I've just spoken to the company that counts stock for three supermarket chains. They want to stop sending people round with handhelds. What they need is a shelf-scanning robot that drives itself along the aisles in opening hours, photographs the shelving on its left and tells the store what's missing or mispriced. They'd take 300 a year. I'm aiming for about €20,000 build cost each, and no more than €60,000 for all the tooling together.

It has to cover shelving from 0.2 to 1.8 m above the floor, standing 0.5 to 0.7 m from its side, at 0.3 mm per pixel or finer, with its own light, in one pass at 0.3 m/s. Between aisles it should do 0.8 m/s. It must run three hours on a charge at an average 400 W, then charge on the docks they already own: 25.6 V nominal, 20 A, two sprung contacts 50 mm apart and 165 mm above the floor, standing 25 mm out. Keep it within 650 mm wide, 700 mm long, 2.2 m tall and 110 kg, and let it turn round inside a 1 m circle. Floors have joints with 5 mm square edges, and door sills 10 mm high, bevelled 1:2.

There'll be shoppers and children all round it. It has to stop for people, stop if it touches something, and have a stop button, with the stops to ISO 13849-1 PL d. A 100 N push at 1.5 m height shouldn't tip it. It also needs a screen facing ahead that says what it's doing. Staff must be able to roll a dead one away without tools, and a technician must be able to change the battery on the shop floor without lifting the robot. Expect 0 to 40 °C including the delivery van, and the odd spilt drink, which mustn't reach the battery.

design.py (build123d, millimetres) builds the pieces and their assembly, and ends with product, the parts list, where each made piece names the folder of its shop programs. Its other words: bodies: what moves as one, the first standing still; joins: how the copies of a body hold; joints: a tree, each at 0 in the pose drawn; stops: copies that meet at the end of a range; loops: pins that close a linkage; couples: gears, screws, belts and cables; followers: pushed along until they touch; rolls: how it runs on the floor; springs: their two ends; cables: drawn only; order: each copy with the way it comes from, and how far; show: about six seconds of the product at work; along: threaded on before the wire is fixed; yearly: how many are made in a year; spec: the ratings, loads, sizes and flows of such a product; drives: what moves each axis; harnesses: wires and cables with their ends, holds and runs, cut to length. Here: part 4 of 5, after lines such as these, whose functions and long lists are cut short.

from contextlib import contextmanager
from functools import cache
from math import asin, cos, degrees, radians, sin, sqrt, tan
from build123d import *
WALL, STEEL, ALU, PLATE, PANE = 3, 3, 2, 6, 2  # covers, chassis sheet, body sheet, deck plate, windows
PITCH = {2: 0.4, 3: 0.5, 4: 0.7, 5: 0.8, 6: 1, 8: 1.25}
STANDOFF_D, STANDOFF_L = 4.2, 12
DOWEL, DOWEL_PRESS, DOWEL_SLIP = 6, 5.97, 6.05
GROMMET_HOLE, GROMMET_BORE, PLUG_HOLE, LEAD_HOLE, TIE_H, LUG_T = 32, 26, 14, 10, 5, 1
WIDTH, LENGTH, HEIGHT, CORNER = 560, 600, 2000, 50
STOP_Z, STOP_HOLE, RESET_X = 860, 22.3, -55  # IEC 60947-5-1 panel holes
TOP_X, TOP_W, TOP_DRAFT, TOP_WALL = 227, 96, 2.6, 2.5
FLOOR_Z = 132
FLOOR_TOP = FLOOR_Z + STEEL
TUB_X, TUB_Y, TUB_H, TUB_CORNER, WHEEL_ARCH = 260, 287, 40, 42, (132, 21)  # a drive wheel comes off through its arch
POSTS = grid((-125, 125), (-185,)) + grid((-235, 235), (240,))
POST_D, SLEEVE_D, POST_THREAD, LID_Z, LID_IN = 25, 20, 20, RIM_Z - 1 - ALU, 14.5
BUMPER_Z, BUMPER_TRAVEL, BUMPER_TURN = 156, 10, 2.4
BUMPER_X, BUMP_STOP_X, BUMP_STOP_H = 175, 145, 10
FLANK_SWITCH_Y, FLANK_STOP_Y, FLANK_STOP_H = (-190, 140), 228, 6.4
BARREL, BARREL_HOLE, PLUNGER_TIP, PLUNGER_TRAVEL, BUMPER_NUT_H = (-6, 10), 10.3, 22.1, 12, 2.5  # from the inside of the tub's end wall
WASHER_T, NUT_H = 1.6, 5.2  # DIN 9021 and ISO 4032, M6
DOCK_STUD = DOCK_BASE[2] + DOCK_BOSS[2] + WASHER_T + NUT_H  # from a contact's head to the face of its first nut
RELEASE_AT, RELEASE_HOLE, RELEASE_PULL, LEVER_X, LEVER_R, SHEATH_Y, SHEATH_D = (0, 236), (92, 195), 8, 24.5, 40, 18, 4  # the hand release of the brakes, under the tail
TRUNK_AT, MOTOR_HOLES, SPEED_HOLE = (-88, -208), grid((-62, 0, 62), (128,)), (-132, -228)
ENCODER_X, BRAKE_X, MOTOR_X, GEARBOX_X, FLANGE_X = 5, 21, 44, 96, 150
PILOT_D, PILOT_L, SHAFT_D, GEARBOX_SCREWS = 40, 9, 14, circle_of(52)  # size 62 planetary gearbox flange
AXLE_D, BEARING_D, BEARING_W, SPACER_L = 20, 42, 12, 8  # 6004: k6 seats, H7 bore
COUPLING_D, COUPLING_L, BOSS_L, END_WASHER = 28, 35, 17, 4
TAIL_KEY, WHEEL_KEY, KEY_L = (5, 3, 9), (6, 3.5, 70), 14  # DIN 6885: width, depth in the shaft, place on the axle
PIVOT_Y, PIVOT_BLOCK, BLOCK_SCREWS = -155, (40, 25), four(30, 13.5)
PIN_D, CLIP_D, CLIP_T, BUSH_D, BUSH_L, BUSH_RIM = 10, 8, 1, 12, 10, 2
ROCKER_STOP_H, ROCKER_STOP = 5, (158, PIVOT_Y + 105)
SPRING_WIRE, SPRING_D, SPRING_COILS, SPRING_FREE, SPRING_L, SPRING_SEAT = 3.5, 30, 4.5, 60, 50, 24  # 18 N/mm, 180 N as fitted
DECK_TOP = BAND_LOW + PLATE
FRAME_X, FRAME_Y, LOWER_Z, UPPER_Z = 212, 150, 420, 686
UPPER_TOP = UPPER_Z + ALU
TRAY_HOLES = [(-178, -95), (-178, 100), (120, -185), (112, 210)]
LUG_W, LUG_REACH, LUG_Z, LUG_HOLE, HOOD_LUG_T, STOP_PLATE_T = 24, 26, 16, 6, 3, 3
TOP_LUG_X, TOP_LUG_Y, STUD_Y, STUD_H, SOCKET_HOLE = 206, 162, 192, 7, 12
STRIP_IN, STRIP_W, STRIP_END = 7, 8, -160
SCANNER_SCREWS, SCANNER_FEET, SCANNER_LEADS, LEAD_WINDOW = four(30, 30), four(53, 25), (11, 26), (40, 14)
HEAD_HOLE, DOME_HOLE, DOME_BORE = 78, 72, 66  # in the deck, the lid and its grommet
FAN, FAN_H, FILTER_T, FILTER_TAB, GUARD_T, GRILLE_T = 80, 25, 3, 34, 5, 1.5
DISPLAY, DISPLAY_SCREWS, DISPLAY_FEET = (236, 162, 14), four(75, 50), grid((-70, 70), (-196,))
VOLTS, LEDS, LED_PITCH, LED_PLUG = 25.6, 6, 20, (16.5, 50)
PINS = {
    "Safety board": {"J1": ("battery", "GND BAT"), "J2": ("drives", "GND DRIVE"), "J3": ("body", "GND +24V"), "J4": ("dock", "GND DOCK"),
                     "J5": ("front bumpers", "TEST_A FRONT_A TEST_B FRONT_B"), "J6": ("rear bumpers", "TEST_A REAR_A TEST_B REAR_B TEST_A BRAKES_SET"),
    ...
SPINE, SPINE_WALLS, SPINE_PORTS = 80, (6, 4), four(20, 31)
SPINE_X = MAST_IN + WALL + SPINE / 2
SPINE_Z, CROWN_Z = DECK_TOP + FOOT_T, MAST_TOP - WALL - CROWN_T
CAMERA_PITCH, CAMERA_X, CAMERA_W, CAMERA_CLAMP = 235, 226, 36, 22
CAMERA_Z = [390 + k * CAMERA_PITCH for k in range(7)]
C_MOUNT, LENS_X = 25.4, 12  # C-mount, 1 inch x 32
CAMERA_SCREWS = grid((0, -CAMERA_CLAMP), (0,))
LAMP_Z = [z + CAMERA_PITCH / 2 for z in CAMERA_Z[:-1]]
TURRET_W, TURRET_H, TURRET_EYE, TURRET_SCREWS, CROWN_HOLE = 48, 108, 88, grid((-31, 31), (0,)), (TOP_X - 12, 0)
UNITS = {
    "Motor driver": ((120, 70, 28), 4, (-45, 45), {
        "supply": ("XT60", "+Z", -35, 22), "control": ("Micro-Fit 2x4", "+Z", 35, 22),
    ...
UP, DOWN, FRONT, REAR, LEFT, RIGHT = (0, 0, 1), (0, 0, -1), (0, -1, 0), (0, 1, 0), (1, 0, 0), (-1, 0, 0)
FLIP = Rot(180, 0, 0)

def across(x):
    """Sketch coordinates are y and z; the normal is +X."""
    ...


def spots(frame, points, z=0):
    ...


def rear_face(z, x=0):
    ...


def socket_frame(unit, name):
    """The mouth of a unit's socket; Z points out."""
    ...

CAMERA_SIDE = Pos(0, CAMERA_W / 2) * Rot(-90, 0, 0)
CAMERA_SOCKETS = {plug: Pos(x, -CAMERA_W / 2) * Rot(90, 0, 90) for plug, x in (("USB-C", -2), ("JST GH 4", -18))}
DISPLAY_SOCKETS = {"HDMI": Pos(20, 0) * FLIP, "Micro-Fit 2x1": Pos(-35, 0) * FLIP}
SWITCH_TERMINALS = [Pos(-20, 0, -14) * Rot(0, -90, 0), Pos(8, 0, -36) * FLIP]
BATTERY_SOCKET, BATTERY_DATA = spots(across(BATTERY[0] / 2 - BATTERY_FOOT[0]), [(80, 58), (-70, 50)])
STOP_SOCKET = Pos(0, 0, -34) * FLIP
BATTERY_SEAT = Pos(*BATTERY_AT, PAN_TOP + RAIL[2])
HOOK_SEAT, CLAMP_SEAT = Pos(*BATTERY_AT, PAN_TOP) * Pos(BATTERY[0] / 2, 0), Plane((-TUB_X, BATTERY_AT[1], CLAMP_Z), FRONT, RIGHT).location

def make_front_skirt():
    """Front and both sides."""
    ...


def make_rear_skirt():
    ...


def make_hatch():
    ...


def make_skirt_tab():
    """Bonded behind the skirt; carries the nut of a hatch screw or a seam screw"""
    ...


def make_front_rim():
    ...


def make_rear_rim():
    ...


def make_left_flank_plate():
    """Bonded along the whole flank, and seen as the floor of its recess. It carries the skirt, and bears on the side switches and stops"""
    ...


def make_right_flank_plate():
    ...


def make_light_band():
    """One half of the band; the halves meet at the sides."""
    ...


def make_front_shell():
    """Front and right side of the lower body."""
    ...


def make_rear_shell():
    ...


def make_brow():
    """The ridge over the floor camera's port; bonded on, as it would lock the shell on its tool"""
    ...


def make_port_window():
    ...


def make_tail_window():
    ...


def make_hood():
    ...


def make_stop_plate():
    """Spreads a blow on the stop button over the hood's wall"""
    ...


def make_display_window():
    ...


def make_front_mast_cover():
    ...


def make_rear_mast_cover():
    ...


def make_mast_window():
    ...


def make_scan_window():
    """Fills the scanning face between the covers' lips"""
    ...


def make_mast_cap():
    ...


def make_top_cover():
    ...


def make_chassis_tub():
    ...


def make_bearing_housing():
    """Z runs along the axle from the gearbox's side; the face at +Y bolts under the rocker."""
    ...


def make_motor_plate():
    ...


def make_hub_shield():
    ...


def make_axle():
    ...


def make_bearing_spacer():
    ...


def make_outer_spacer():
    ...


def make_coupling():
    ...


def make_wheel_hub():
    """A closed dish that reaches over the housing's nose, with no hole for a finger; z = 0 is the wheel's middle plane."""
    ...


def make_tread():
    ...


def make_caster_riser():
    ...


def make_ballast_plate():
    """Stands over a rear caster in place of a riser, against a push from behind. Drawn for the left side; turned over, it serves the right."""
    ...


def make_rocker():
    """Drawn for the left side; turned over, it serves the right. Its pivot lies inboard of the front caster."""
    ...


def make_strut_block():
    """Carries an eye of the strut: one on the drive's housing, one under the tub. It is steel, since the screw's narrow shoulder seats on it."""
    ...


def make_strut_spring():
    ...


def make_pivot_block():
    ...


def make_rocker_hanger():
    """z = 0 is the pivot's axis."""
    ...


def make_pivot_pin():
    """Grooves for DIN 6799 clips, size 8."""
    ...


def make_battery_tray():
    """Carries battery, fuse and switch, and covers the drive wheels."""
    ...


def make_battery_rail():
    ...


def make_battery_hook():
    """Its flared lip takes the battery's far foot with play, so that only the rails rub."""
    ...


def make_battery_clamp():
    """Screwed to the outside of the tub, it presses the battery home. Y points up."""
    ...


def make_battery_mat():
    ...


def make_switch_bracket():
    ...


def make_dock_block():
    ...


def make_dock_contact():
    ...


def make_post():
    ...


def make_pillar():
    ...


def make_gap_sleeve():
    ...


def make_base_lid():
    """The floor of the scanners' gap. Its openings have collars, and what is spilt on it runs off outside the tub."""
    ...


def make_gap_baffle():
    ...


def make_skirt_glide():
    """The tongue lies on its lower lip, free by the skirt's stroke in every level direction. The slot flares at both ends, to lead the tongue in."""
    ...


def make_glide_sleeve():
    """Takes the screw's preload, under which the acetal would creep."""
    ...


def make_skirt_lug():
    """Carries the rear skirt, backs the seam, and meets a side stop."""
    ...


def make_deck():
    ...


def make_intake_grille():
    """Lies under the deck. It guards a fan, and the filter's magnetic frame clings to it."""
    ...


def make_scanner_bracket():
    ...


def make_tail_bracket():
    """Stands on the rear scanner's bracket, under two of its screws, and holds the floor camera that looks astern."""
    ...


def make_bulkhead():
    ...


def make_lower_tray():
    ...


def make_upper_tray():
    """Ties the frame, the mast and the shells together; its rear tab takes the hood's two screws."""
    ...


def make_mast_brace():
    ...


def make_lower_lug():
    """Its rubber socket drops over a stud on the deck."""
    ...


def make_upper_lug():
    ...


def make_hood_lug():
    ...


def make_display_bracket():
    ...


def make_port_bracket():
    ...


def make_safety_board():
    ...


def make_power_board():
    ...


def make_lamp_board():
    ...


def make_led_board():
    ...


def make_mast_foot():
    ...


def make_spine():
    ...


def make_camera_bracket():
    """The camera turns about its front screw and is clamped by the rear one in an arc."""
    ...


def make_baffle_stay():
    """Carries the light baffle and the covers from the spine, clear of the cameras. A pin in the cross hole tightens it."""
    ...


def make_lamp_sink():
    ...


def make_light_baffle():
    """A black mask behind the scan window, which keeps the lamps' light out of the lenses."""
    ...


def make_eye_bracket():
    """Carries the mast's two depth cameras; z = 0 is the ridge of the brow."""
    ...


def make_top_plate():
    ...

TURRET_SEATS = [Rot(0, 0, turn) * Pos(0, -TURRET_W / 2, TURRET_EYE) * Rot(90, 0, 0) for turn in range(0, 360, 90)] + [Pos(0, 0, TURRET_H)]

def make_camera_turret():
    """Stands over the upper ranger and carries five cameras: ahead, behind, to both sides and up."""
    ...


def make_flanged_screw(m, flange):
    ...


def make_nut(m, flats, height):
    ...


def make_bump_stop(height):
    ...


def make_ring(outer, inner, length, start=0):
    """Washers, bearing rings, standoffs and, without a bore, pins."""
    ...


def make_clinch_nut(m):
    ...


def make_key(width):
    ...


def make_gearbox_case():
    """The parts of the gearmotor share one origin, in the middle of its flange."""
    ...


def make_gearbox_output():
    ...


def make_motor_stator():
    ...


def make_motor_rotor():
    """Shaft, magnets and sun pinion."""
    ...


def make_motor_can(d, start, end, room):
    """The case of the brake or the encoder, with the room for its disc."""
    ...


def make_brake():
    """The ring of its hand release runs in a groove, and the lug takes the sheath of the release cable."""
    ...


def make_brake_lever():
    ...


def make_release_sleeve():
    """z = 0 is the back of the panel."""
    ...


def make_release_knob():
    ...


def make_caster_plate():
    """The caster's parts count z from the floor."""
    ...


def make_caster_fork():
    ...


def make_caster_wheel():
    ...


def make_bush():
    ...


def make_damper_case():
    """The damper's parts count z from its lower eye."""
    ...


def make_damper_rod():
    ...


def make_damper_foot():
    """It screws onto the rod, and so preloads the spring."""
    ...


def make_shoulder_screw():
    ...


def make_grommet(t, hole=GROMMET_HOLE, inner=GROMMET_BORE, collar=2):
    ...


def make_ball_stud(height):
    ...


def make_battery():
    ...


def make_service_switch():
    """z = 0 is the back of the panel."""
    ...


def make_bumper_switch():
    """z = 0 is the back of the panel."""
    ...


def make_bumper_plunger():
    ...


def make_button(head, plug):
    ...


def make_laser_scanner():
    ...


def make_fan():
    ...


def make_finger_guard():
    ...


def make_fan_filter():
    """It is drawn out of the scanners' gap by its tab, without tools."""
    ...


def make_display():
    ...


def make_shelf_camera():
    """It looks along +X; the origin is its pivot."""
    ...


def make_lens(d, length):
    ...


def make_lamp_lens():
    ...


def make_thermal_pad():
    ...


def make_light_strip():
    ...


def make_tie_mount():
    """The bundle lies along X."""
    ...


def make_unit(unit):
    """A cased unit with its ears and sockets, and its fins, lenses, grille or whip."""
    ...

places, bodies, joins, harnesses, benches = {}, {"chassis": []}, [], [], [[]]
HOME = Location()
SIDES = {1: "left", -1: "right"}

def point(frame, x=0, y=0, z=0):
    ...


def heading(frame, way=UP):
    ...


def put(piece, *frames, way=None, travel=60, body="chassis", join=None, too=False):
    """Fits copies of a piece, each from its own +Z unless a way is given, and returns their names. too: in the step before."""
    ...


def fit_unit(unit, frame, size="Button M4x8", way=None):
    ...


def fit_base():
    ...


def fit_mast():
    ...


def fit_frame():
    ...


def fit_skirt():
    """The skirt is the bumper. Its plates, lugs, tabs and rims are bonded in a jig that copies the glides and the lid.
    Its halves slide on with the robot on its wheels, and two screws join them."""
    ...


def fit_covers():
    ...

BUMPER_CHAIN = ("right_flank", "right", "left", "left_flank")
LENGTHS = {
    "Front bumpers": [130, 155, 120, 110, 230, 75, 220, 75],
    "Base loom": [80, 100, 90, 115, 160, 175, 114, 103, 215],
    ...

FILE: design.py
class Harness:
    """One harness with its ends; it is laid when its block ends."""

    def __init__(self, name, **ends):
        self.lengths, self.holds = iter(LENGTHS[name]), {}
        self.words = {"name": name, "ends": ends, "holds": self.holds, "runs": [], "wires": [], "cables": []}

    def __enter__(self):
        return self

    def __exit__(self, *error):
        harnesses.append({"after": benches[-1][-1]["put"][-1], **self.words})

    def tie(self, name, on, at, normal, along, bundle, *branches):
        """A cable tie on a mount that is stuck to a face."""
        frame = Plane(at, along, normal).location
        mount, = put("Tie mount", frame, travel=10, join=(on, "glue"))
        self.holds[name] = {"tie": mount, "at": point(frame, z=TIE_H + bundle / 2), "along": list(along)}
        for branch in branches:
            self.run(branch, name)

    def fork(self, name, at, along, *branches):
        self.holds[name] = {"at": list(at), "along": list(along)}
        for branch in branches:
            self.run(name, branch)

    def run(self, *stations, cover=None):
        """Stations are ends and holds, and the points that the fitter leads it by."""
        via = [entry for station in stations[:-1] for entry in ((station, next(self.lengths)) if isinstance(station, str) else (list(station),))]
        self.words["runs"].append({"via": [*via, stations[-1]], **({"cover": cover} if cover else {})})

    def wires(self, size, amps, *rows):
        """Each row is "net from to colour"."""
        for net, start, end, colour in map(str.split, rows):
            self.words["wires"].append([net, start, end, f"{size} {colour}", amps])

    def cable(self, kind, d, start, end, amps=0.1):
        self.words["cables"].append({"kind": kind, "d": d, "from": start, "to": end, "amps": amps})

    def cores(self, kind, d, start, end, *rows, amps=0.05):
        """A cable whose cores are terminated; each row is "net pin pin colour"."""
        self.words["cables"].append({"kind": kind, "d": d, "from": start, "to": end, "cores": [[*row.split(), amps] for row in rows]})

    def bus(self, start, first, end, other, ground=True):
        """The CAN bus, on neighbouring pins from first and from other."""
        rows = [f"{net} {first + k} {other + k} {colour}" for k, (net, colour) in enumerate((("CANH", "white"), ("CANL", "blue"), ("GND", "black"))[:2 + ground])]
        self.cores(f"{len(rows)}x0.14 screened twisted-pair cable", 3.4, start, end, *rows)


def end_at(piece, frame, by, copy=1, place=None, **more):
    """An end on a copy, at a frame in the piece's coordinates whose Z points out. place: of a piece that is fitted later."""
    frame = (place or places[piece][copy - 1]) * (frame.location if isinstance(frame, Plane) else frame)
    return {"on": f"{piece}-{copy}", "by": by, "at": point(frame), "out": heading(frame), "row": heading(frame, LEFT), **more}


def plug(unit, name, copy=1, **more):
    return end_at(unit, socket_frame(unit, name), UNITS[unit][3][name][0], copy, **more)


def header(board, ref, copy=1):
    return {"board": f"{board} board-{copy}", "ref": ref}


def pin_to_pin(board, ref, colours, pins=None):
    """The rows of a harness that joins two like connectors, a and b."""
    nets = PINS[f"{board} board"][ref][1].split()
    return [f"{nets[k - 1]} a.{k} b.{k} {colour}" for k, colour in zip(pins or range(1, len(nets) + 1), colours.split())]


def patch(name, kind, d, a, b, *points):
    with Harness(name, a=a, b=b) as h:
        h.run("a", *points, "b")
        h.cable(kind, d, "a", "b")


def wire_motor(side, copy):
    """Power and feedback pass the floor by holes of their own; the leads' free bows take up the rocker's swing."""
    lead = lambda piece, x, r, **more: end_at(piece, Plane((side * r, 0, x - FLANGE_X), UP, (side, 0, 0)), "lead", copy, **more)
    x, y = side * MOTOR_HOLES[-1][0], MOTOR_HOLES[-1][1]
    with Harness(f"{SIDES[side].title()} motor", winding=lead("Motor stator", 80, 30, pitch=3.2), coil=lead("Brake", 38, 27, pitch=1.8),
                 **{kind: plug("Motor driver", f"{kind} {side}") for kind in ("phases", "brake")}) as h:
        h.tie("below", "Chassis tub-1", (x, y - 38, FLOOR_Z), DOWN, REAR, 7, "winding", "coil")
        h.fork("above", (x - 8 * side, y + 26, FLOOR_Z + 72), REAR, "phases", "brake")
        h.run("below", (x, y, FLOOR_Z), (x, y + 8, FLOOR_Z + 40), "above", cover="braid")
        h.wires("AWG16 silicone", 6.3, *(f"{net} phases.{k} winding.{k} {colour}" for k, (net, colour) in enumerate(zip("UVW", ("yellow", "green", "blue")), 1)))
        h.wires("AWG22 silicone", 0.3, "BRAKE+ brake.1 coil.1 red", "BRAKE- brake.2 coil.2 black")
    with Harness(f"{SIDES[side].title()} feedback", halls=lead("Motor stator", 52, 30), encoder=lead("Encoder", 12, 21), sensors=plug("Motor driver", f"sensors {side}")) as h:
        h.tie("below", "Chassis tub-1", (10 * side, y - 43, FLOOR_Z), DOWN, REAR, 6, "halls", "encoder")
        h.run("below", (5 * side, y, FLOOR_Z), (9 * side, y + 30, FLOOR_Z + 90), "sensors")
        h.cores("6x0.08 screened flex cable", 3.4, "sensors", "halls", "HALL+ 1 1 red", "HALL- 2 2 black", "HU 3 3 yellow", "HV 4 4 green", "HW 5 5 blue", "SCREEN 6 6 grey")
        h.cores("6x0.08 screened twisted-pair flex cable", 3.4, "sensors", "encoder", "ENC+ 7 1 red", "ENC- 8 2 black", "A 9 3 white", "NOT_A 10 4 brown", "B 11 5 green", "NOT_B 12 6 yellow")


def wire_battery():
    switch_in, switch_out = (end_at("Service switch", frame, "screw") for frame in SWITCH_TERMINALS)
    with Harness("Switch lead", a=plug("Main fuse", "out"), b=switch_in) as h:
        h.run("a", "b")
        h.wires("8 mm2 silicone", 25, "FUSED a.1 b.1 red")
    cells = end_at("Battery", BATTERY_SOCKET, "XT90", place=BATTERY_SEAT, after="@battery clamp")
    with Harness("Battery leads", board=header("Safety", "J1"), switch=switch_out, cells=cells, fuse=plug("Main fuse", "in")) as h:
        h.tie("hook", "Battery hook-1", point(HOOK_SEAT, STEEL, -15, 20), LEFT, REAR, 6.2)
        h.holds["post"] = {"tie": "Post-2", "at": [POSTS[1][0] + POST_D / 2 + 6.5, POSTS[1][1], 188], "along": list(UP)}
        h.run("cells", (210, 36, 210), "fuse")
        h.run("cells", (190, 15, 218), "hook", (165, -150, 235), "post", (125, -235, 154), "board")
        h.run("switch", (165, -165, 222), "post")
        h.wires("8 mm2 silicone", 25, "CELLS cells.2 fuse.1 red", "BAT switch.1 board.2 red", "GND cells.1 board.1 black")
    gauge = end_at("Battery", BATTERY_DATA, "Micro-Fit 2x2", place=BATTERY_SEAT, after="@battery clamp")
    with Harness("Battery data", board=header("Safety", "J9"), gauge=gauge, contact=end_at("Service switch", Plane((0, -20, -18), LEFT, FRONT), "lead", pitch=1.8)) as h:
        h.holds["post"] = {"tie": "Post-2", "at": [POSTS[1][0], POSTS[1][1] - POST_D / 2 - 3, 222], "along": list(UP)}
        h.run("board", "post", cover="sleeve")
        h.run("post", (190, -150, 252), "gauge")
        h.run("post", (205, -165, 255), "contact")
        h.bus("board", 1, "gauge", 1)
        h.wires("AWG24", 0.1, "WAKE board.9 contact.1 orange", "COIL board.10 contact.2 violet")


def bumper_ends(*copies):
    """The four switches of one end of the robot, in the order in which they lie in series."""
    lugs = Plane((0, 8, BARREL[0] - 14), LEFT, REAR)
    return {name: end_at("Bumper switch", lugs, "solder", copy, pitch=3.6) for name, copy in zip(BUMPER_CHAIN, copies)}


def bumper_loops(board, end):
    """Both channels run from the board through the four switches and back."""
    for pin, channel, colour in ((1, "A", "yellow"), (3, "B", "brown")):
        nets = [f"TEST_{channel}", *(f"LINK_{channel}{k}" for k in range(1, len(BUMPER_CHAIN))), f"{end}_{channel}"]
        pins = [f"{board}.{pin}", *(f"{switch}.{pin + k}" for switch in BUMPER_CHAIN for k in (0, 1)), f"{board}.{pin + 1}"]
        yield from (f"{net} {start} {stop} {colour}" for net, start, stop in zip(nets, pins[::2], pins[1::2]))


def wire_flank(h, start, side, y, *points):
    """A branch to the flank's switch at y, tied to the wall on the side of the nearer corner."""
    name, out = SIDES[side], 1 if y > 0 else -1
    h.tie(f"{name}_wall", "Chassis tub-1", (side * (TUB_X - STEEL), y + 40 * out, BUMPER_Z + 5), (-side, 0, 0), REAR, 3.6)
    h.run(start, *points, f"{name}_wall", cover="sleeve")
    h.run(f"{name}_wall", (side * (TUB_X - 20), y + 12 * out, BUMPER_Z + 32), f"{name}_flank")


def wire_base():
    with Harness("Front bumpers", board=header("Safety", "J5"), **bumper_ends(5, 1, 2, 7)) as h:
        for name, x in (("far", -70), ("near", 80)):
            h.tie(name, "Chassis tub-1", (x, STEEL - TUB_Y, 161), REAR, LEFT, 3.6)
        h.run("right", (-140, -272, 188), "far", "near", (145, -272, 188), "left")
        h.run("board", (30, -272, 184), "near")
        for start, side in (("far", -1), ("near", 1)):
            wire_flank(h, start, side, FLANK_SWITCH_Y[0], (side * BUMPER_X, -278, 171), (side * 230, -265, 165))
        h.wires("AWG24", 0.1, *bumper_loops("board", "FRONT"))
    floor = ((165, -135), (138, -30), (138, 70))  # inboard of the openings that the drives' screws rise through
    contact = lambda copy: end_at("Dock contact", Plane((0, 0, -DOCK_STUD), DOWN, FRONT), "ring M6", copy)
    with Harness("Base loom", drives=header("Safety", "J2"), dock=header("Safety", "J4"), supply=plug("Motor driver", "supply"), minus=contact(1), plus=contact(2)) as h:
        h.fork("front", (-112, -246, 217), LEFT, "drives", "dock")
        for k, (x, y) in enumerate(floor):
            h.tie(f"floor{k}", "Chassis tub-1", (-x, y, FLOOR_TOP), UP, REAR, 12)
        h.fork("rear", (-95, 222, 228), (2, 1, 0), "supply", "minus", "plus")
        h.run("front", (-168, -220, 175), "floor0", "floor1", "floor2", (-160, 165, 180), "rear", cover="braid")
        h.wires("AWG12 silicone", 12.5, "GND drives.1 supply.1 black", "DRIVE drives.2 supply.2 red")
        h.wires("AWG12 silicone", 20, "GND dock.1 minus.1 black", "DOCK dock.2 plus.1 orange")
    with Harness("Control loom", bumpers=header("Safety", "J6"), a=header("Safety", "J8"), b=plug("Motor driver", "control"), **bumper_ends(6, 4, 3, 8),
                 release=end_at("Release sleeve", Plane((20, 0, -24), UP, LEFT), "lead", pitch=1.8)) as h:
        h.fork("front", (80, -222, 205), LEFT, "bumpers", "a")
        for k, (x, y) in enumerate(floor):
            h.tie(f"floor{k}", "Chassis tub-1", (x, y, FLOOR_TOP), UP, REAR, 8)
        h.fork("rear", (120, 180, 205), (-1, 1, 0), "b", "left")
        h.run("front", (172, -215, 175), "floor0", "floor1", "floor2", (160, 140, 170), "rear", cover="braid")
        for name, x in (("near", 70), ("far", -70)):
            h.tie(name, "Chassis tub-1", (x, 256, FLOOR_TOP), UP, LEFT, 4.4)
        h.run("rear", (112, 235, 170), "near", "far", (-150, 260, 188), "right", cover="sleeve")
        h.run("rear", (*RELEASE_HOLE, FLOOR_Z), "release", cover="sleeve")
        for start, side in (("far", -1), ("rear", 1)):
            wire_flank(h, start, side, FLANK_SWITCH_Y[1], (side * 190, 210, 175), (side * 230, 210, 165))
        h.wires("AWG24", 0.1, *bumper_loops("bumpers", "REAR"), "TEST_A bumpers.5 release.1 yellow", "BRAKES_SET release.2 bumpers.6 grey",
                *pin_to_pin("Safety", "J8", "orange grey green violet blue black"))
        h.bus("a", 7, "b", 7, ground=False)
    put("Contact nut", *[stud * Pos(0, 0, -DOCK_STUD - LUG_T) * FLIP for stud in places["Dock contact"]], travel=10)
    for copy, side in enumerate(SIDES, 1):
        wire_motor(side, copy)


def wire_mast():
    """Camera data runs up the spine's front and lamp current up its rear, tied at every half pitch of the cameras."""
    x, cameras, lamps = SPINE_X + 10, range(len(CAMERA_Z)), range(len(LAMP_Z))
    sensors = {"depth": plug("Depth camera", "data"), "floor": plug("Floor camera", "data"), "ranger": plug("Laser ranger", "data")}
    ends = {"trigger": header("Lamp", "J3"), **sensors, **{f"{name}_in": plug("Navigation computer", f"mast {k}") for k, name in enumerate(sensors)}}
    for k in cameras:
        ends[f"camera{k}"], ends[f"trigger{k}"] = (end_at("Shelf camera", frame, by, k + 1) for by, frame in CAMERA_SOCKETS.items())
        ends[f"camera{k}_in"] = plug("Image computer", f"camera {k}")
    tops = {f"top{k}": places["Camera turret"][0] * seat for k, seat in enumerate(TURRET_SEATS)}
    for k, (name, seat) in enumerate(tops.items()):
        ends[name], ends[f"{name}_in"] = plug("Top camera", "data", k + 1, place=seat), plug("Navigation computer", f"top {k}")
    with Harness("Mast data", **ends) as h:
        for k, bundle in enumerate((12, 12, 11, 11, 13, 13, 12, 12, 11, 10, 8, 8), 1):
            h.tie(f"t{k}", "Spine-1", (x, -SPINE / 2, CAMERA_Z[0] - 70 + k * CAMERA_PITCH / 2), FRONT, UP, bundle)
        h.fork("image", (110, -66, 354), LEFT, "t1", *(f"camera{k}_in" for k in cameras))
        h.fork("navigation", (125, -66, 800), UP, "t5", *(f"{name}_in" for name in [*sensors, *tops]))
        h.fork("turret", (TOP_X - 6, 0, CROWN_Z + 62), UP, *tops)
        h.run(*(f"t{k}" for k in range(1, 13)))
        h.tie("crown", "Spine-1", (x, -SPINE / 2, CAMERA_Z[-1] + 5), FRONT, (1, 0, 2), 6.5)
        h.run("t12", "crown", (208, -26, 1836), (*CROWN_HOLE, CROWN_Z + 4), "turret", cover="tape")
        h.run("trigger", (60, 0, 480), (125, -52, 500), "t2")
        h.run("crown", (205, -58, 1830), (232, -30, 1828), "ranger")
        h.run("t10", (160, -90, 1538), (168, -110, 1542), "depth")
        h.run("t9", (215, -50, 1460), "floor")
        for k in cameras:
            h.run(f"t{2 * k}" if k else "image", (200, -72, CAMERA_Z[k] - 8), f"camera{k}")
            h.run(f"t{2 * k}" if k else "image", (190, -55, CAMERA_Z[k] - 12), f"trigger{k}")
            h.cable("USB cable", 4, f"camera{k}_in", f"camera{k}", 0.6)
            before, pin = (f"trigger{k - 1}", 3) if k else ("trigger", 1)  # each camera passes the trigger on by its pins 3 and 4
            h.wires("AWG28", 0.1, f"+5V {before}.{pin} trigger{k}.1 red", f"TRIGGER {before}.{pin + 1} trigger{k}.2 white")
        for name in sensors:
            h.cable("USB cable", 3, f"{name}_in", name, 0.4)
        for name in tops:
            h.cable("USB cable", 2, f"{name}_in", name, 0.2)
    for seat in tops.values():
        fit_unit("Top camera", seat, "Tapping 2.2x9.5")
    with Harness("Mast lamps", board=header("Lamp", "J2"), **{f"lamp{k}": header("LED", "J1", k + 1) for k in lamps}) as h:
        for k in range(2 * len(lamps) - 1):
            h.tie(f"t{k}", "Spine-1", (x + 10, SPINE / 2, LAMP_Z[0] - 10 + k * CAMERA_PITCH / 2), REAR, UP, 6 - 0.3 * k)
        h.run("board", *h.holds)
        for k in lamps:
            h.run(f"t{2 * k}", (225, 62, LAMP_Z[k] + LED_PLUG[1]), f"lamp{k}")
            h.wires("AWG24", 0.7, f"LAMP{k + 1}_A>LAMP_A board.{k + 1} lamp{k}.1 red", f"LAMP{k + 1}_K>LAMP_K board.{k + 7} lamp{k}.2 blue")


def wire_body():
    front, rear = -FRAME_Y - ALU, FRAME_Y + ALU
    (front_hole, rear_hole, port_hole, tail_hole), navigation = [(*hole, UPPER_Z) for hole in TRAY_HOLES], lambda name: plug("Navigation computer", name)
    video, display = (end_at("Display", frame, by) for by, frame in DISPLAY_SOCKETS.items())
    encoders = {name: end_at("Encoder", Plane((-side * 21, 0, 12 - FLANGE_X), UP, (-side, 0, 0)), "lead", k) for k, (side, name) in enumerate(SIDES.items(), 1)}
    with Harness("Trunk", a=header("Safety", "J7"), b=plug("Safety controller", "base"), bus=header("Power", "J2"), source=header("Safety", "J3"), supply=header("Power", "J1"),
                 **encoders, **{f"{name}_speed": plug("Safety controller", f"{name} speed", keyed="coding rib") for name in encoders}) as h:
        h.fork("base", (*TRUNK_AT, 237), UP, "a", "source")
        h.tie("foot", "Bulkhead-1", (TRUNK_AT[0], front, 392), FRONT, UP, 13.4)
        h.tie("frame", "Bulkhead-1", (TRUNK_AT[0], front, 440), FRONT, UP, 13.4)
        h.fork("body", (TRUNK_AT[0], -135, 500), REAR, "bus", "supply")
        h.run("body", (-95, -100, 525), "b")
        h.run("base", (*TRUNK_AT, LID_Z), (*TRUNK_AT, DECK_TOP + 10), "foot", "frame", (TRUNK_AT[0], -161, 488), "body", cover="braid")
        h.tie("pivot", "Chassis tub-1", (0, PIVOT_Y, FLOOR_Z), DOWN, REAR, 6.6, *encoders)  # on the rockers' axis
        h.tie("riser", "Chassis tub-1", (SPEED_HOLE[0] + 85, SPEED_HOLE[1] + 12, FLOOR_Z), DOWN, (2, 1, 0), 6.6)
        h.run("pivot", "riser", (SPEED_HOLE[0] + 25, SPEED_HOLE[1], FLOOR_Z - 32), (*SPEED_HOLE, FLOOR_Z), "base")
        for name in encoders:
            h.run("body", (-105, -115, 545), f"{name}_speed")
            h.cores("7x0.08 screened twisted-pair flex cable", 3.6, f"{name}_speed", name, "SPEED+ 1 1 red", "SPEED- 2 2 black", "SIN 3 3 white", "NOT_SIN 4 4 brown",
                    "COS 5 5 green", "NOT_COS 6 6 yellow", "SCREEN 7 7 grey")
        h.wires("AWG12 silicone", 12.5, "GND source.1 supply.1 black", "+24V source.2 supply.2 red")
        h.wires("AWG22", 0.8, *pin_to_pin("Safety", "J7", "red black"))
        h.wires("AWG24", 0.1, *pin_to_pin("Safety", "J7", "yellow brown yellow brown yellow brown white orange grey violet black green pink blue", range(3, 17)))
        h.bus("a", 17, "bus", 1, ground=False)
    with Harness("Controller bus", a=header("Power", "J6"), b=plug("Safety controller", "bus")) as h:
        h.run("a", (-130, -70, 550), "b")
        h.bus("a", 1, "b", 1)
    with Harness("Lamp supply", a=header("Power", "J8"), b=header("Lamp", "J1")) as h:
        h.run("a", (-70, 0, 485), "b")
        h.wires("AWG20", 3.3, *pin_to_pin("Lamp", "J1", "red black", (1, 5)))
        h.wires("AWG22", 1.8, *pin_to_pin("Lamp", "J1", "yellow black", (2, 6)))
        h.wires("AWG24", 0.1, *pin_to_pin("Lamp", "J1", "orange white black blue", (3, 4, 7, 8)))
    for name, ref, unit, size, amps, lead_by in (("Image supply", "J3", "Image computer", "AWG18", 4.7, ((-170, -60, 480), (-190, -60, 380))),
                                                 ("Switch supply", "J7", "Network switch", "AWG22", 0.35, ((-110, 90, 515),))):
        with Harness(name, a=header("Power", ref), b=plug(unit, "supply")) as h:
            h.run("a", *lead_by, "b", cover="twisted")
            h.wires(size, amps, *pin_to_pin("Power", ref, "red black"))
    fans = {f"fan{k}": end_at("Fan", Plane((-27, -FAN / 2, FAN_H - 4), LEFT, FRONT), "lead", k, pitch=1.8) for k in (1, 2, 3)}
    with Harness("Rear loom", board=header("Lamp", "J4"), **fans,
                 strip=end_at("Light strip", Pos(STRIP_END, LENGTH / 2 - STRIP_IN - STRIP_W / 2, 4), "lead", pitch=1.8)) as h:
        h.tie("down", "Bulkhead-2", (-95, rear, 440), REAR, UP, 6)
        h.tie("over", "Bulkhead-2", (10, rear, 370), REAR, LEFT, 3)
        h.run("board", (-85, 138, 500), "down", cover="braid")
        for way in (("fan1",), ("fan2",), ("over", "fan3"), ((-150, 250, 355), "strip")):
            h.run("down", *way, cover="sleeve")
        h.wires("AWG22", 0.2, *(row for k in (1, 2, 3) for row in (f"+12V board.{k} fan{k}.1 yellow", f"GND board.{k + 5} fan{k}.2 black")))
        h.wires("AWG22", 1.2, "+12V board.4 strip.1 yellow", "RED board.5 strip.2 red", "GREEN board.9 strip.3 green", "BLUE board.10 strip.4 blue")
    scanner = lambda side, copy=1: end_at("Laser scanner", Plane((side * SCANNER_LEADS[0], -SCANNER_LEADS[1], 0), LEFT, DOWN), "lead", copy)
    users = {"navigation": navigation("net"), "radio": plug("Radio", "net"), "image": plug("Image computer", "net"), "scans": scanner(-1)}
    with Harness("Network", **users, **{f"net{k}": plug("Network switch", f"net {k}") for k in range(4)}) as h:
        h.tie("up", "Bulkhead-2", (-185, FRAME_Y, 640), FRONT, (-1, 0, 2), 7)
        h.tie("down", "Bulkhead-2", (-185, FRAME_Y, 470), FRONT, UP, 7)
        h.tie("low", "Bulkhead-2", (-185, FRAME_Y, 385), FRONT, UP, 7)
        h.tie("deck", "Deck-1", (-205, 60, DECK_TOP), UP, REAR, 4)
        h.tie("side", "Deck-1", (-205, -50, DECK_TOP), UP, REAR, 4)
        h.tie("corner", "Deck-1", (-150, -132, DECK_TOP), UP, LEFT, 4)
        for k, (user, tie) in enumerate(zip(users, ("up", "up", "down", "down"))):
            h.run(f"net{3 - k}", tie)
            h.cable("Cat6", 3.8, f"net{3 - k}", user)
        h.run("up", rear_hole, (-175, 70, 728), "navigation")
        h.run("up", rear_hole, (-180, 135, 735), (-165, 190, 715), "radio")
        h.run("down", "low", (-192, 100, 346), "image")
        h.run("low", (-198, 120, 322), "deck", "side", (-198, -110, 308), "corner", (-70, -148, 345), (-45, -175, 388), (-18, -198, 385), "scans")
    fields = ("10x0.14 screened cable", 5.9, "controller", "fields", "SAFE 1 1 brown", "FIELD_A 2 2 white", "WARN 3 3 pink", "FIELD_B 4 4 grey", "GND 5 5 blue",
              "CASE_1 6 6 green", "NOT_CASE_1 7 7 yellow", "CASE_2 8 8 red", "NOT_CASE_2 9 9 violet", "SCREEN 10 10 black")
    with Harness("Front scanner", fields=scanner(1), controller=plug("Safety controller", "scanner 1")) as h:
        h.tie("wall", "Bulkhead-1", (45, front, 450), FRONT, (1, 0, 1), 5.9)
        h.run("fields", "wall", (100, -158, 505), (90, -122, 538), "controller")
        h.cores(*fields, amps=0.25)
    with Harness("Rear scanner", fields=scanner(1, 2), scans=scanner(-1, 2), controller=plug("Safety controller", "scanner 2"), net=plug("Network switch", "net 4")) as h:
        h.tie("wall", "Bulkhead-2", (35, rear, 455), REAR, UP, 8.4)
        h.tie("tray", "Upper tray-1", (60, 70, UPPER_Z), DOWN, REAR, 5.9)
        h.run("fields", "wall", (80, 158, 590), "tray", "controller")
        h.run("scans", "wall", (105, 165, 520), "net")
        h.cores(*fields, amps=0.25)
        h.cable("Cat6", 3.8, "net", "scans")
    with Harness("Upper loom", source=header("Power", "J4"), board=header("Power", "J5"), supply=navigation("supply"), bus=navigation("bus"), display=display,
                 radio=plug("Radio", "supply"), buttons=plug("Safety controller", "buttons"), stop=end_at("Stop button", STOP_SOCKET, "Micro-Fit 2x2", place=rear_face(STOP_Z)),
                 reset=end_at("Reset button", STOP_SOCKET, "Micro-Fit 2x1", place=rear_face(STOP_Z, RESET_X))) as h:
        h.tie("frame", "Bulkhead-1", (-185, -FRAME_Y, 570), REAR, UP, 8)
        h.fork("tray", (*TRAY_HOLES[0], UPPER_TOP + 12), UP, "supply", "bus")
        h.tie("side", "Upper tray-1", (-150, 20, UPPER_TOP), UP, REAR, 4.4)
        h.tie("rear", "Upper tray-1", (-80, 135, UPPER_TOP), UP, LEFT, 4.4)
        h.run("source", "frame")
        h.run("board", "frame")
        h.run("frame", "tray", cover="braid")
        h.run("tray", (-160, -60, 830), (-70, -110, 880), "display", cover="twisted")  # the display's service loop
        h.run("tray", (-168, -55, 725), "side", "rear", (-55, 165, 750), "radio")
        h.run("buttons", (-160, -100, 630), "tray", cover="sleeve")
        h.fork("hood", (RESET_X / 2, 140, STOP_Z), REAR, "stop", "reset")
        h.run("rear", (30, 130, 740), (60, 90, 850), (30, 0, 920), (-70, -10, 920), (-70, 70, 870), "hood", cover="sleeve")  # long enough to lift the hood off and hold it aside
        h.wires("AWG18", 2.4, "+24V_NAV source.1 supply.1 red", "GND source.2 supply.2 black")
        h.wires("AWG22", 0.5, "+12V board.4 display.1 yellow", "GND board.9 display.2 black", "+12V board.5 radio.1 yellow", "GND board.10 radio.2 black")
        h.wires("AWG24", 0.1, "TEST_A buttons.1 stop.1 yellow", "STOP_A buttons.4 stop.2 orange", "TEST_B buttons.3 stop.3 brown", "STOP_B buttons.6 stop.4 violet",
                "TEST_A buttons.2 reset.1 yellow", "RESET buttons.5 reset.2 blue")
        h.bus("board", 1, "bus", 1)
    with Harness("Speaker lead", a=navigation("sound"), b=plug("Speaker", "lead", pitch=1.6)) as h:
        h.run("a", (-95, -110, 785), "b", cover="twisted")
        h.wires("AWG24", 0.6, "SOUND+ a.1 b.1 red", "SOUND- a.2 b.2 black")
    patch("Video cable", "HDMI cable", 4.5, navigation("video"), video, (0, -80, 880))
    patch("Inertial cable", "USB cable", 3, navigation("inertial"), plug("Inertial unit", "data"))
    patch("Floor camera cable", "USB cable", 3, navigation("port"), plug("Floor camera", "data", 3), (105, -145, 725), port_hole, (70, -185, 655))
    with Harness("Tail camera cable", a=navigation("tail"), b=plug("Floor camera", "data", 2)) as h:
        h.tie("low", "Bulkhead-2", (0, rear, 485), REAR, UP, 3)
        h.tie("high", "Bulkhead-2", (28, rear, 590), REAR, UP, 3)
        h.run("b", "low", "high", tail_hole, (112, 160, 765), (105, 85, 745), "a")
        h.cable("USB cable", 3, "a", "b", 0.4)
    for k in (0, 1):
        patch(f"Antenna lead {k + 1}", "coax", 2.8, plug("Radio", f"aerial {1 - k}"), plug("Antenna", "lead", k + 1))


fit_base()
fit_mast()
fit_frame()
wire_mast()
wire_body()
fit_skirt()
fit_covers()


# ======================================================================================================================
# Bill of materials
# ======================================================================================================================
def bought(what, grams, finish="black plastic", **more):
    return {"bought": what, "grams": grams, "finish": finish, **more}


def threads(frame, points, d, depth, pitch=None, male=False):
    return [{"male": male, "d": d, "pitch": pitch or PITCH[d], "from": point(spot), "to": point(spot, z=-depth)} for spot in spots(frame, points)]


def copies(piece, part):
    return [place * part for place in places[piece]]


OFF_WHITE, GREY, SMOKED = "#c9cbc5 plastic", "#6c7073 plastic", "#1e2029 plastic"
S235, TURNING = "mild steel S235", "free-cutting steel 11SMnPb30"
SHEET, BAR, PROFILE = "aluminium 5052-H32", "aluminium 6061-T6", "aluminium 6063-T6"
GEARMOTOR = "planetary gearbox 25:1 with brushless motor 24 V 150 W, spring brake 0.4 Nm with hand release, and 1024-line safety encoder with a second, isolated sin/cos output"
CASTER = "swivel castor 75 mm, double ball race, plate 60 x 60"
DAMPER = "oil damper with spring seats, 108 mm eye to eye, 22 mm stroke, 3 N s/mm"
BUMPER_SWITCH = "plunger switch, two normally closed contacts, 30 V 2 A, 15 N, opens at 0.5 of 12 mm"
RELEASE = "turn-to-lock pull control with two Bowden cables and a normally closed contact, 30 V 1 A"
LENS_THREAD = threads(HOME, [(0, 0)], C_MOUNT, 4, C_MOUNT / 32, True)
SCREW_NORMS = {"Cap": "ISO4762", "Button": "ISO7380", "Countersunk": "ISO10642", "Tapping": "TAPPING"}
MADE = {
    "Front skirt": ("ABS", GREY),
    "Rear skirt": ("ABS", GREY),
    "Hatch": ("ABS", GREY),
    "Front rim": ("ABS", GREY),
    "Rear rim": ("ABS", GREY),
    "Left flank plate": (SHEET, "#6c7073 paint"),
    "Right flank plate": (SHEET, "#6c7073 paint"),
    "Light band": ("acrylic", "#eef0ff plastic"),
    "Front shell": ("ABS", OFF_WHITE),
    "Rear shell": ("ABS", OFF_WHITE),
    "Hood": ("ABS", OFF_WHITE),
    "Brow": ("PA12", "#c9cbc5 paint"),
    "Front mast cover": ("ABS", OFF_WHITE),
    "Rear mast cover": ("ABS", OFF_WHITE),
    "Mast cap": ("ABS", OFF_WHITE),
    "Top cover": ("acrylic", SMOKED),
    "Display window": ("acrylic", "clear"),
    "Scan window": ("acrylic", "clear"),
    "Port window": ("acrylic", SMOKED),
    "Tail window": ("acrylic", SMOKED),
    "Mast window": ("acrylic", SMOKED),
    "Chassis tub": (S235, "black paint"),
    "Bearing housing": (BAR, "aluminium"),
    "Motor plate": (BAR, "aluminium"),
    "Hub shield": (S235, "zinc steel"),
    "Axle": ("steel C45", "steel"),
    "Bearing spacer": (TURNING, "steel"),
    "Outer spacer": (TURNING, "steel"),
    "Coupling": ("steel C45", "blackened steel"),
    "Wheel hub": (BAR, "black anodised aluminium"),
    "Tread": ("TPU", "black rubber"),
    "Caster riser": (BAR, "aluminium"),
    "Ballast plate": (S235, "black paint"),
    "Rocker": (S235, "zinc steel"),
    "Pivot block": (BAR, "aluminium"),
    "Rocker hanger": (S235, "zinc steel"),
    "Pivot pin": ("stainless steel 303", "stainless steel"),
    "Strut block": ("steel C45", "zinc steel"),
    "Strut spring": ("spring steel", "blackened steel"),
    "Battery tray": (SHEET, "black anodised aluminium"),
    "Battery rail": ("acetal (POM)", "black plastic"),
    "Pillar": (BAR, "aluminium"),
    "Battery mat": ("rubber EPDM", "black rubber"),
    "Battery clamp": (S235, "black paint"),
    "Battery hook": (S235, "zinc steel"),
    "Switch bracket": (S235, "zinc steel"),
    "Dock block": ("acetal (POM)", "black plastic"),
    "Dock contact": ("copper", "nickel"),
    "Post": (BAR, "aluminium"),
    "Gap sleeve": (BAR, "black anodised aluminium"),
    "Base lid": (SHEET, "black paint"),
    "Gap baffle": (SHEET, "black paint"),
    "Skirt glide": ("acetal (POM)", "black plastic"),
    "Glide sleeve": ("stainless steel 304", "stainless steel"),
    "Skirt lug": (SHEET, "aluminium"),
    "Skirt tab": (SHEET, "aluminium"),
    "Deck": (BAR, "black anodised aluminium"),
    "Intake grille": (S235, "black paint"),
    "Scanner bracket": (SHEET, "aluminium"),
    "Tail bracket": (SHEET, "aluminium"),
    "Bulkhead": (SHEET, "aluminium"),
    "Lower tray": (SHEET, "aluminium"),
    "Upper tray": (SHEET, "black anodised aluminium"),
    "Mast brace": (S235, "zinc steel"),
    "Lower lug": (SHEET, "aluminium"),
    "Upper lug": (SHEET, "aluminium"),
    "Hood lug": (SHEET, "aluminium"),
    "Stop plate": (SHEET, "aluminium"),
    "Display bracket": (SHEET, "black anodised aluminium"),
    "Port bracket": (SHEET, "aluminium"),
    "Safety board": ("FR4", "green plastic"),
    "Power board": ("FR4", "green plastic"),
    "Lamp board": ("FR4", "green plastic"),
    "LED board": ("FR4", "white plastic"),
    "Mast foot": (BAR, "aluminium"),
    "Spine": (PROFILE, "aluminium"),
    "Camera bracket": (SHEET, "black anodised aluminium"),
    "Lamp sink": (PROFILE, "aluminium"),
    "Light baffle": (SHEET, "black anodised aluminium"),
    "Baffle stay": (BAR, "aluminium"),
    "Eye bracket": (SHEET, "aluminium"),
    "Top plate": (BAR, "aluminium"),
    "Camera turret": ("PA12", "black plastic"),
}
BOUGHT = {
    "Gearbox case": bought(GEARMOTOR, 800, "steel", threads=threads(HOME, GEARBOX_SCREWS, 5, 10)),
    "Gearbox output": bought(GEARMOTOR, 330, "steel"),
    "Motor stator": bought(GEARMOTOR, 560, "black paint"),
    "Motor rotor": bought(GEARMOTOR, 240, "steel"),
    "Brake": bought(GEARMOTOR, 260, "blackened steel"),
    "Brake disc": bought(GEARMOTOR, 20, "brown plastic"),
    "Brake lever": bought(GEARMOTOR, 15, "zinc steel"),
    "Encoder": bought(GEARMOTOR, 30),
    "Encoder disc": bought(GEARMOTOR, 4, "steel"),
    "Release sleeve": bought(RELEASE, 120, threads=threads(Pos(0, 0, 8), [(0, 0)], 22, 8, 1, True)),
    "Release knob": bought(RELEASE, 25),
    "Bearing outer ring": {"bought": "BEARING 6004"},
    "Bearing inner ring": {"bought": "BEARING 6004"},
    "Tail key": bought("parallel key DIN 6885 A 5 x 5 x 14", 2.5, "steel"),
    "Wheel key": bought("parallel key DIN 6885 A 6 x 6 x 14", 3.6, "steel"),
    "Wheel washer": bought("hardened shaft-end washer 8.4 x 32 x 4", 23, "zinc steel"),
    "Caster plate": bought(CASTER, 130, "zinc steel"),
    "Caster fork": bought(CASTER, 170, "blackened steel"),
    "Caster wheel": bought(CASTER, 130, "black rubber"),
    "Pivot bush": bought("flanged plain bearing 10 x 12 x 12", 1, "grey plastic", material="acetal (POM)"),
    "Damper case": bought(DAMPER, 45, "black anodised aluminium"),
    "Damper rod": bought(DAMPER, 15, "chrome", threads=threads(Pos(0, 0, SPRING_SEAT + 5), [(0, 0)], 6, 11, male=True)),
    "Damper foot": bought(DAMPER, 20, "black anodised aluminium", threads=threads(Pos(0, 0, SPRING_SEAT + 3), [(0, 0)], 6, 11)),
    "Shoulder screw": bought("shoulder screw ISO 7379 8 x 20, M6", 15, "blackened steel", threads=threads(HOME, [(0, 0)], 6, 11, male=True)),
    "Pin clip": {"bought": "DIN6799 8"},
    "Battery": bought("LiFePO4 battery 25.6 V 60 Ah with BMS protection, thermistor, isolated CAN gauge and XT90 socket", 18000, "#12121a paint"),
    "Service switch": bought("battery isolator switch 48 V 100 A with auxiliary contact", 110, "red plastic", threads=threads(Pos(0, 0, 12), [(0, 0)], 22, 12, 1, True)),
    "Bumper switch": bought(BUMPER_SWITCH, 16, threads=threads(Pos(0, 0, BARREL[1]), [(0, 0)], 10, BARREL[1] - BARREL[0], 0.75, True)),
    "Bumper plunger": bought(BUMPER_SWITCH, 3, "steel"),
    "Bumper nut": bought("panel nut M10 x 0.75", 2, "nickel", threads=threads(FLIP, [(0, 0)], 10, BUMPER_NUT_H, 0.75)),
    "Bump stop": {"bought": "FOOT 20x10"},
    "Flank stop": {"bought": "FOOT 20x6.4"},
    "Rocker stop": {"bought": "FOOT 20x5"},
    "Stop button": bought("emergency stop button 22 mm, two normally closed contacts on a plug, 30 V 3 A", 45, "red plastic", threads=threads(HOME, [(0, 0)], 22, 14, 1, True)),
    "Reset button": bought("push button 22 mm, normally open contact on a plug, 30 V 3 A", 25, "blue plastic", threads=threads(HOME, [(0, 0)], 22, 14, 1, True)),
    "Panel nut": bought("panel nut M22 x 1", 7, "nickel", threads=threads(FLIP, [(0, 0)], 22, 4, 1)),
    "Window screw": bought("flanged button screw ISO 7380-2 M3 x 8", 0.7, "blackened steel", threads=threads(HOME, [(0, 0)], 3, 8, male=True)),
    "Lug screw": bought("flanged button screw ISO 7380-2 M4 x 8", 1.4, "blackened steel", threads=threads(HOME, [(0, 0)], 4, 8, male=True)),
    "Contact nut": {"bought": "ISO4032 M6"},
    "Contact washer": bought("large washer DIN 9021 6.4", 3, "zinc steel"),
    "Thermal pad": bought("thermal pad 50 x 150 x 0.5, 3 W/mK", 10, "grey plastic"),
    "Laser scanner": bought("270 degree safety laser scanner 80 x 80 x 95, PL d, 24 V 6 W, with two self-testing protective field outputs, a warning output and field-select inputs",
                            800, threads=threads(FLIP, SCANNER_SCREWS, 4, 8)),
    "Fan": bought("fan 80 x 25, 12 V 2 W", 85),
    "Fan filter": bought("fan filter 80 mm with a frame of magnet strip and a pull tab", 14, material="ferrite magnet"),
    "Finger guard": bought("finger guard 80 mm", 14),
    "Display": bought("10.1 inch LCD display 12 V 5 W", 450, "white plastic", threads=threads(FLIP, DISPLAY_SCREWS, 3, 7)),
    "Light strip": bought("side-emitting colour LED strip 12 V 15 W", 90, "white plastic"),
    "Shelf camera": bought("USB 3 machine vision camera 12 Mpx 5 V 3 W, 1/1.7 inch sensor, C-mount, with looped-through trigger", 70, "dark grey paint",
                           threads=threads(CAMERA_SIDE, CAMERA_SCREWS, 3, 5) + threads(across(LENS_X), [(0, 0)], C_MOUNT, 6, C_MOUNT / 32)),
    "Fixed lens": bought("C-mount lens 12 mm", 60, "black paint", threads=LENS_THREAD),
    "Wide lens": bought("C-mount lens 6 mm", 65, "black paint", threads=LENS_THREAD),

    "Tele lens": bought("C-mount lens 25 mm", 75, "black paint", threads=LENS_THREAD),
    "Focusing lens": bought("C-mount varifocal lens 16 mm", 90, "black paint", threads=LENS_THREAD),
    "Lamp lens": bought("linear LED lens 20 x 126, 15 degrees", 35, "clear", material="polycarbonate"),
    "Motor driver": bought("dual brushless motor driver 24 V, 2 x 20 A, with soft start, two-channel quick stop, and two-channel safe torque off with safe brake outputs", 260, "blue paint"),
    "Safety controller": bought("configurable safety controller 24 V 6 W, PL e, with safe speed and direction monitoring of two sin/cos encoders, test pulses, timed outputs and monitored reset", 380, "yellow plastic"),
    "Main fuse": bought("fuse holder with 35 A fuse", 55),
    "Image computer": bought("image computer with solid-state storage, 24 V 120 W", 3200, "dark grey paint"),
    "Navigation computer": bought("navigation computer 24 V 60 W", 2200, "dark grey paint"),
    "Network switch": bought("Ethernet switch 12 V 4 W", 220, "blue paint"),
    "Radio": bought("Wi-Fi and LTE radio 12 V 6 W", 180, "dark grey paint"),
    "Antenna": bought("whip antenna with coax lead", 35),
    "Inertial unit": bought("inertial measurement unit, USB 5 V", 40, "orange paint"),
    "Speaker": bought("box speaker 8 ohm 3 W", 70),
    "Depth camera": bought("structured-light depth camera, USB 5 V 2 W", 80),
    "Floor camera": bought("time-of-flight depth camera, USB 5 V 2 W", 20),
    "Laser ranger": bought("laser ranger, USB 5 V 1 W", 22),
    "Top camera": bought("wide-angle camera module, USB 5 V 1 W", 8),
    "Tub grommet": bought("grommet 32 x 3", 4, "black rubber", material="rubber EPDM"),
    "Tray grommet": bought("grommet 32 x 2", 3, "black rubber", material="rubber EPDM"),
    "Deck grommet": bought("grommet 32 x 6", 5, "black rubber", material="rubber EPDM"),
    "Lid collar": bought("sleeve grommet 32 x 2, 8 high", 5, "black rubber", material="rubber EPDM"),
    "Dome grommet": bought("grommet 72 x 2, bore 66", 8, "black rubber", material="rubber EPDM"),
    "Stud socket": bought("rubber socket for a 7 mm ball stud", 1, "black rubber", material="rubber EPDM"),
    "Ball stud": bought("ball stud 7 mm, M4", 6, "zinc steel", threads=threads(FLIP, [(0, 0)], 4, 6, male=True)),
    "Shell stud": bought("ball stud 7 mm with a 14 mm shoulder, M4", 11, "zinc steel", threads=threads(FLIP, [(0, 0)], 4, 6, male=True)),
    "Tie mount": bought("adhesive cable tie mount 19 x 19", 1, "white plastic", material="PA6"),
    "Clinch nut M3": {"bought": "CLINCH M3"},
    "Clinch nut M4": {"bought": "CLINCH M4"},
    "Clinch nut M5": {"bought": "CLINCH M5"},
    "Clinch nut M6": {"bought": "CLINCH M6"},
    "Standoff": {"bought": "STANDOFF M3x12"},
    "Dowel 6x10": {"bought": "ISO2338 6x10"},
    "Dowel 6x16": {"bought": "ISO2338 6x16"},
    "Set screw M4x6": {"bought": "ISO4026 M4x6"},
    **{name: {"bought": f"{SCREW_NORMS[name.split()[0]]} {name.split()[-1]}", "finish": "blackened steel"} for name in places if name.split()[0] in SCREW_NORMS},
}

if __name__ == "__main__":
    assembly = Compound(children=[
        *copies("Front skirt", make_front_skirt()),  # Front skirt
        *copies("Rear skirt", make_rear_skirt()),  # Rear skirt
        *copies("Hatch", make_hatch()),  # Hatch
        *copies("Front rim", make_front_rim()),  # Front rim
        *copies("Rear rim", make_rear_rim()),  # Rear rim
        *copies("Left flank plate", make_left_flank_plate()),  # Left flank plate
        *copies("Right flank plate", make_right_flank_plate()),  # Right flank plate
        *copies("Light band", make_light_band()),  # Light band
        *copies("Front shell", make_front_shell()),  # Front shell
        *copies("Rear shell", make_rear_shell()),  # Rear shell
        *copies("Hood", make_hood()),  # Hood
        *copies("Brow", make_brow()),  # Brow
        *copies("Front mast cover", make_front_mast_cover()),  # Front mast cover
        *copies("Rear mast cover", make_rear_mast_cover()),  # Rear mast cover
        *copies("Mast cap", make_mast_cap()),  # Mast cap
        *copies("Top cover", make_top_cover()),  # Top cover
        *copies("Display window", make_display_window()),  # Display window
        *copies("Scan window", make_scan_window()),  # Scan window
        *copies("Port window", make_port_window()),  # Port window
        *copies("Tail window", make_tail_window()),  # Tail window
        *copies("Mast window", make_mast_window()),  # Mast window
        *copies("Chassis tub", make_chassis_tub()),  # Chassis tub
        *copies("Bearing housing", make_bearing_housing()),  # Bearing housing
        *copies("Motor plate", make_motor_plate()),  # Motor plate
        *copies("Hub shield", make_hub_shield()),  # Hub shield
        *copies("Axle", make_axle()),  # Axle
        *copies("Bearing spacer", make_bearing_spacer()),  # Bearing spacer
        *copies("Outer spacer", make_outer_spacer()),  # Outer spacer
        *copies("Coupling", make_coupling()),  # Coupling
        *copies("Wheel hub", make_wheel_hub()),  # Wheel hub
        *copies("Tread", make_tread()),  # Tread
        *copies("Caster riser", make_caster_riser()),  # Caster riser
        *copies("Ballast plate", make_ballast_plate()),  # Ballast plate
        *copies("Rocker", make_rocker()),  # Rocker
        *copies("Pivot block", make_pivot_block()),  # Pivot block
        *copies("Rocker hanger", make_rocker_hanger()),  # Rocker hanger
        *copies("Pivot pin", make_pivot_pin()),  # Pivot pin
        *copies("Strut block", make_strut_block()),  # Strut block
        *copies("Strut spring", make_strut_spring()),  # Strut spring
        *copies("Battery tray", make_battery_tray()),  # Battery tray
        *copies("Battery rail", make_battery_rail()),  # Battery rail
        *copies("Pillar", make_pillar()),  # Pillar
        *copies("Battery mat", make_battery_mat()),  # Battery mat
        *copies("Battery clamp", make_battery_clamp()),  # Battery clamp
        *copies("Battery hook", make_battery_hook()),  # Battery hook
        *copies("Switch bracket", make_switch_bracket()),  # Switch bracket
        *copies("Dock block", make_dock_block()),  # Dock block
        *copies("Dock contact", make_dock_contact()),  # Dock contact
        *copies("Post", make_post()),  # Post
        *copies("Gap sleeve", make_gap_sleeve()),  # Gap sleeve
        *copies("Base lid", make_base_lid()),  # Base lid
        *copies("Gap baffle", make_gap_baffle()),  # Gap baffle
        *copies("Skirt glide", make_skirt_glide()),  # Skirt glide
        *copies("Glide sleeve", make_glide_sleeve()),  # Glide sleeve
        *copies("Skirt lug", make_skirt_lug()),  # Skirt lug
        *copies("Skirt tab", make_skirt_tab()),  # Skirt tab
        *copies("Deck", make_deck()),  # Deck
        *copies("Intake grille", make_intake_grille()),  # Intake grille
        *copies("Scanner bracket", make_scanner_bracket()),  # Scanner bracket
        *copies("Tail bracket", make_tail_bracket()),  # Tail bracket
        *copies("Bulkhead", make_bulkhead()),  # Bulkhead
        *copies("Lower tray", make_lower_tray()),  # Lower tray
        *copies("Upper tray", make_upper_tray()),  # Upper tray
        *copies("Mast brace", make_mast_brace()),  # Mast brace
        *copies("Lower lug", make_lower_lug()),  # Lower lug
        *copies("Upper lug", make_upper_lug()),  # Upper lug
        *copies("Hood lug", make_hood_lug()),  # Hood lug
        *copies("Stop plate", make_stop_plate()),  # Stop plate
        *copies("Display bracket", make_display_bracket()),  # Display bracket
        *copies("Port bracket", make_port_bracket()),  # Port bracket
        *copies("Safety board", make_safety_board()),  # Safety board
        *copies("Power board", make_power_board()),  # Power board
        *copies("Lamp board", make_lamp_board()),  # Lamp board
        *copies("LED board", make_led_board()),  # LED board
        *copies("Mast foot", make_mast_foot()),  # Mast foot
        *copies("Spine", make_spine()),  # Spine
        *copies("Camera bracket", make_camera_bracket()),  # Camera bracket
        *copies("Lamp sink", make_lamp_sink()),  # Lamp sink
        *copies("Light baffle", make_light_baffle()),  # Light baffle
        *copies("Baffle stay", make_baffle_stay()),  # Baffle stay
        *copies("Eye bracket", make_eye_bracket()),  # Eye bracket
        *copies("Top plate", make_top_plate()),  # Top plate
        *copies("Camera turret", make_camera_turret()),  # Camera turret
        *copies("Gearbox case", make_gearbox_case()),  # Gearbox case
        *copies("Gearbox output", make_gearbox_output()),  # Gearbox output
        *copies("Motor stator", make_motor_stator()),  # Motor stator
        *copies("Motor rotor", make_motor_rotor()),  # Motor rotor
        *copies("Brake", make_brake()),  # Brake
        *copies("Brake disc", make_ring(42, 8, 4)),  # Brake disc
        *copies("Brake lever", make_brake_lever()),  # Brake lever
        *copies("Encoder", make_motor_can(42, ENCODER_X, BRAKE_X, 32)),  # Encoder
        *copies("Encoder disc", make_ring(28, 8, 2)),  # Encoder disc
        *copies("Release sleeve", make_release_sleeve()),  # Release sleeve
        *copies("Release knob", make_release_knob()),  # Release knob
        *copies("Bearing outer ring", make_ring(BEARING_D, 27.2, BEARING_W)),  # Bearing outer ring
        *copies("Bearing inner ring", make_ring(27, AXLE_D, BEARING_W)),  # Bearing inner ring
        *copies("Tail key", make_key(TAIL_KEY[0])),  # Tail key
        *copies("Wheel key", make_key(WHEEL_KEY[0])),  # Wheel key
        *copies("Wheel washer", make_ring(32, 8.4, END_WASHER)),  # Wheel washer
        *copies("Caster plate", make_caster_plate()),  # Caster plate
        *copies("Caster fork", make_caster_fork()),  # Caster fork
        *copies("Caster wheel", make_caster_wheel()),  # Caster wheel
        *copies("Pivot bush", make_bush()),  # Pivot bush
        *copies("Pin clip", make_ring(16, CLIP_D, CLIP_T)),  # Pin clip
        *copies("Damper case", make_damper_case()),  # Damper case
        *copies("Damper rod", make_damper_rod()),  # Damper rod
        *copies("Damper foot", make_damper_foot()),  # Damper foot
        *copies("Shoulder screw", make_shoulder_screw()),  # Shoulder screw
        *copies("Battery", make_battery()),  # Battery
        *copies("Service switch", make_service_switch()),  # Service switch
        *copies("Bumper switch", make_bumper_switch()),  # Bumper switch
        *copies("Bumper plunger", make_bumper_plunger()),  # Bumper plunger
        *copies("Bumper nut", make_nut(10, 14, BUMPER_NUT_H)),  # Bumper nut
        *copies("Bump stop", make_bump_stop(BUMP_STOP_H)),  # Bump stop
        *copies("Flank stop", make_bump_stop(FLANK_STOP_H)),  # Flank stop
        *copies("Rocker stop", make_bump_stop(ROCKER_STOP_H)),  # Rocker stop
        *copies("Stop button", make_button([(20, 12), (40, 12), (40, 19), (30, 24), (0, 25)], "Micro-Fit 2x2")),  # Stop button
        *copies("Reset button", make_button([(20, 8), (0, 8)], "Micro-Fit 2x1")),  # Reset button
        *copies("Panel nut", make_nut(22, 27, 4)),  # Panel nut
        *copies("Window screw", make_flanged_screw(3, 6.9)),  # Window screw
        *copies("Lug screw", make_flanged_screw(4, 9.4)),  # Lug screw
        *copies("Contact nut", make_nut(6, 10, NUT_H)),  # Contact nut
        *copies("Contact washer", make_ring(18, 6.4, WASHER_T)),  # Contact washer
        *copies("Thermal pad", make_thermal_pad()),  # Thermal pad
        *copies("Laser scanner", make_laser_scanner()),  # Laser scanner
        *copies("Fan", make_fan()),  # Fan
        *copies("Fan filter", make_fan_filter()),  # Fan filter
        *copies("Finger guard", make_finger_guard()),  # Finger guard
        *copies("Display", make_display()),  # Display
        *copies("Light strip", make_light_strip()),  # Light strip
        *copies("Shelf camera", make_shelf_camera()),  # Shelf camera
        *copies("Fixed lens", make_lens(30, 28)),  # Fixed lens
        *copies("Wide lens", make_lens(34, 24)),  # Wide lens
        *copies("Tele lens", make_lens(30, 36)),  # Tele lens
        *copies("Focusing lens", make_lens(33, 34)),  # Focusing lens
        *copies("Lamp lens", make_lamp_lens()),  # Lamp lens
        *copies("Motor driver", make_unit("Motor driver")),  # Motor driver
        *copies("Safety controller", make_unit("Safety controller")),  # Safety controller
        *copies("Main fuse", make_unit("Main fuse")),  # Main fuse
        *copies("Image computer", make_unit("Image computer")),  # Image computer
        *copies("Navigation computer", make_unit("Navigation computer")),  # Navigation computer
        *copies("Network switch", make_unit("Network switch")),  # Network switch
        *copies("Radio", make_unit("Radio")),  # Radio
        *copies("Antenna", make_unit("Antenna")),  # Antenna
        *copies("Inertial unit", make_unit("Inertial unit")),  # Inertial unit
        *copies("Speaker", make_unit("Speaker")),  # Speaker
        *copies("Depth camera", make_unit("Depth camera")),  # Depth camera
        *copies("Floor camera", make_unit("Floor camera")),  # Floor camera
        *copies("Laser ranger", make_unit("Laser ranger")),  # Laser ranger
        *copies("Top camera", make_unit("Top camera")),  # Top camera
        *copies("Tub grommet", make_grommet(STEEL)),  # Tub grommet
        *copies("Tray grommet", make_grommet(ALU)),  # Tray grommet
        *copies("Deck grommet", make_grommet(PLATE)),  # Deck grommet
        *copies("Lid collar", make_grommet(ALU, collar=8)),  # Lid collar
        *copies("Dome grommet", make_grommet(ALU, DOME_HOLE, DOME_BORE)),  # Dome grommet
        *copies("Stud socket", make_grommet(ALU, SOCKET_HOLE, 6)),  # Stud socket
        *copies("Ball stud", make_ball_stud(STUD_H)),  # Ball stud
        *copies("Shell stud", make_ball_stud(LUG_Z)),  # Shell stud
        *copies("Tie mount", make_tie_mount()),  # Tie mount
        *copies("Clinch nut M3", make_clinch_nut(3)),  # Clinch nut M3
        *copies("Clinch nut M4", make_clinch_nut(4)),  # Clinch nut M4
        *copies("Clinch nut M5", make_clinch_nut(5)),  # Clinch nut M5
        *copies("Clinch nut M6", make_clinch_nut(6)),  # Clinch nut M6
        *copies("Standoff", make_ring(STANDOFF_D, 3, STANDOFF_L)),  # Standoff
        *copies("Dowel 6x10", make_ring(DOWEL, 0, 10)),  # Dowel 6x10
        *copies("Dowel 6x16", make_ring(DOWEL, 0, 16)),  # Dowel 6x16
        *copies("Set screw M4x6", make_ring(4, 0, 6, -6)),  # Set screw M4x6
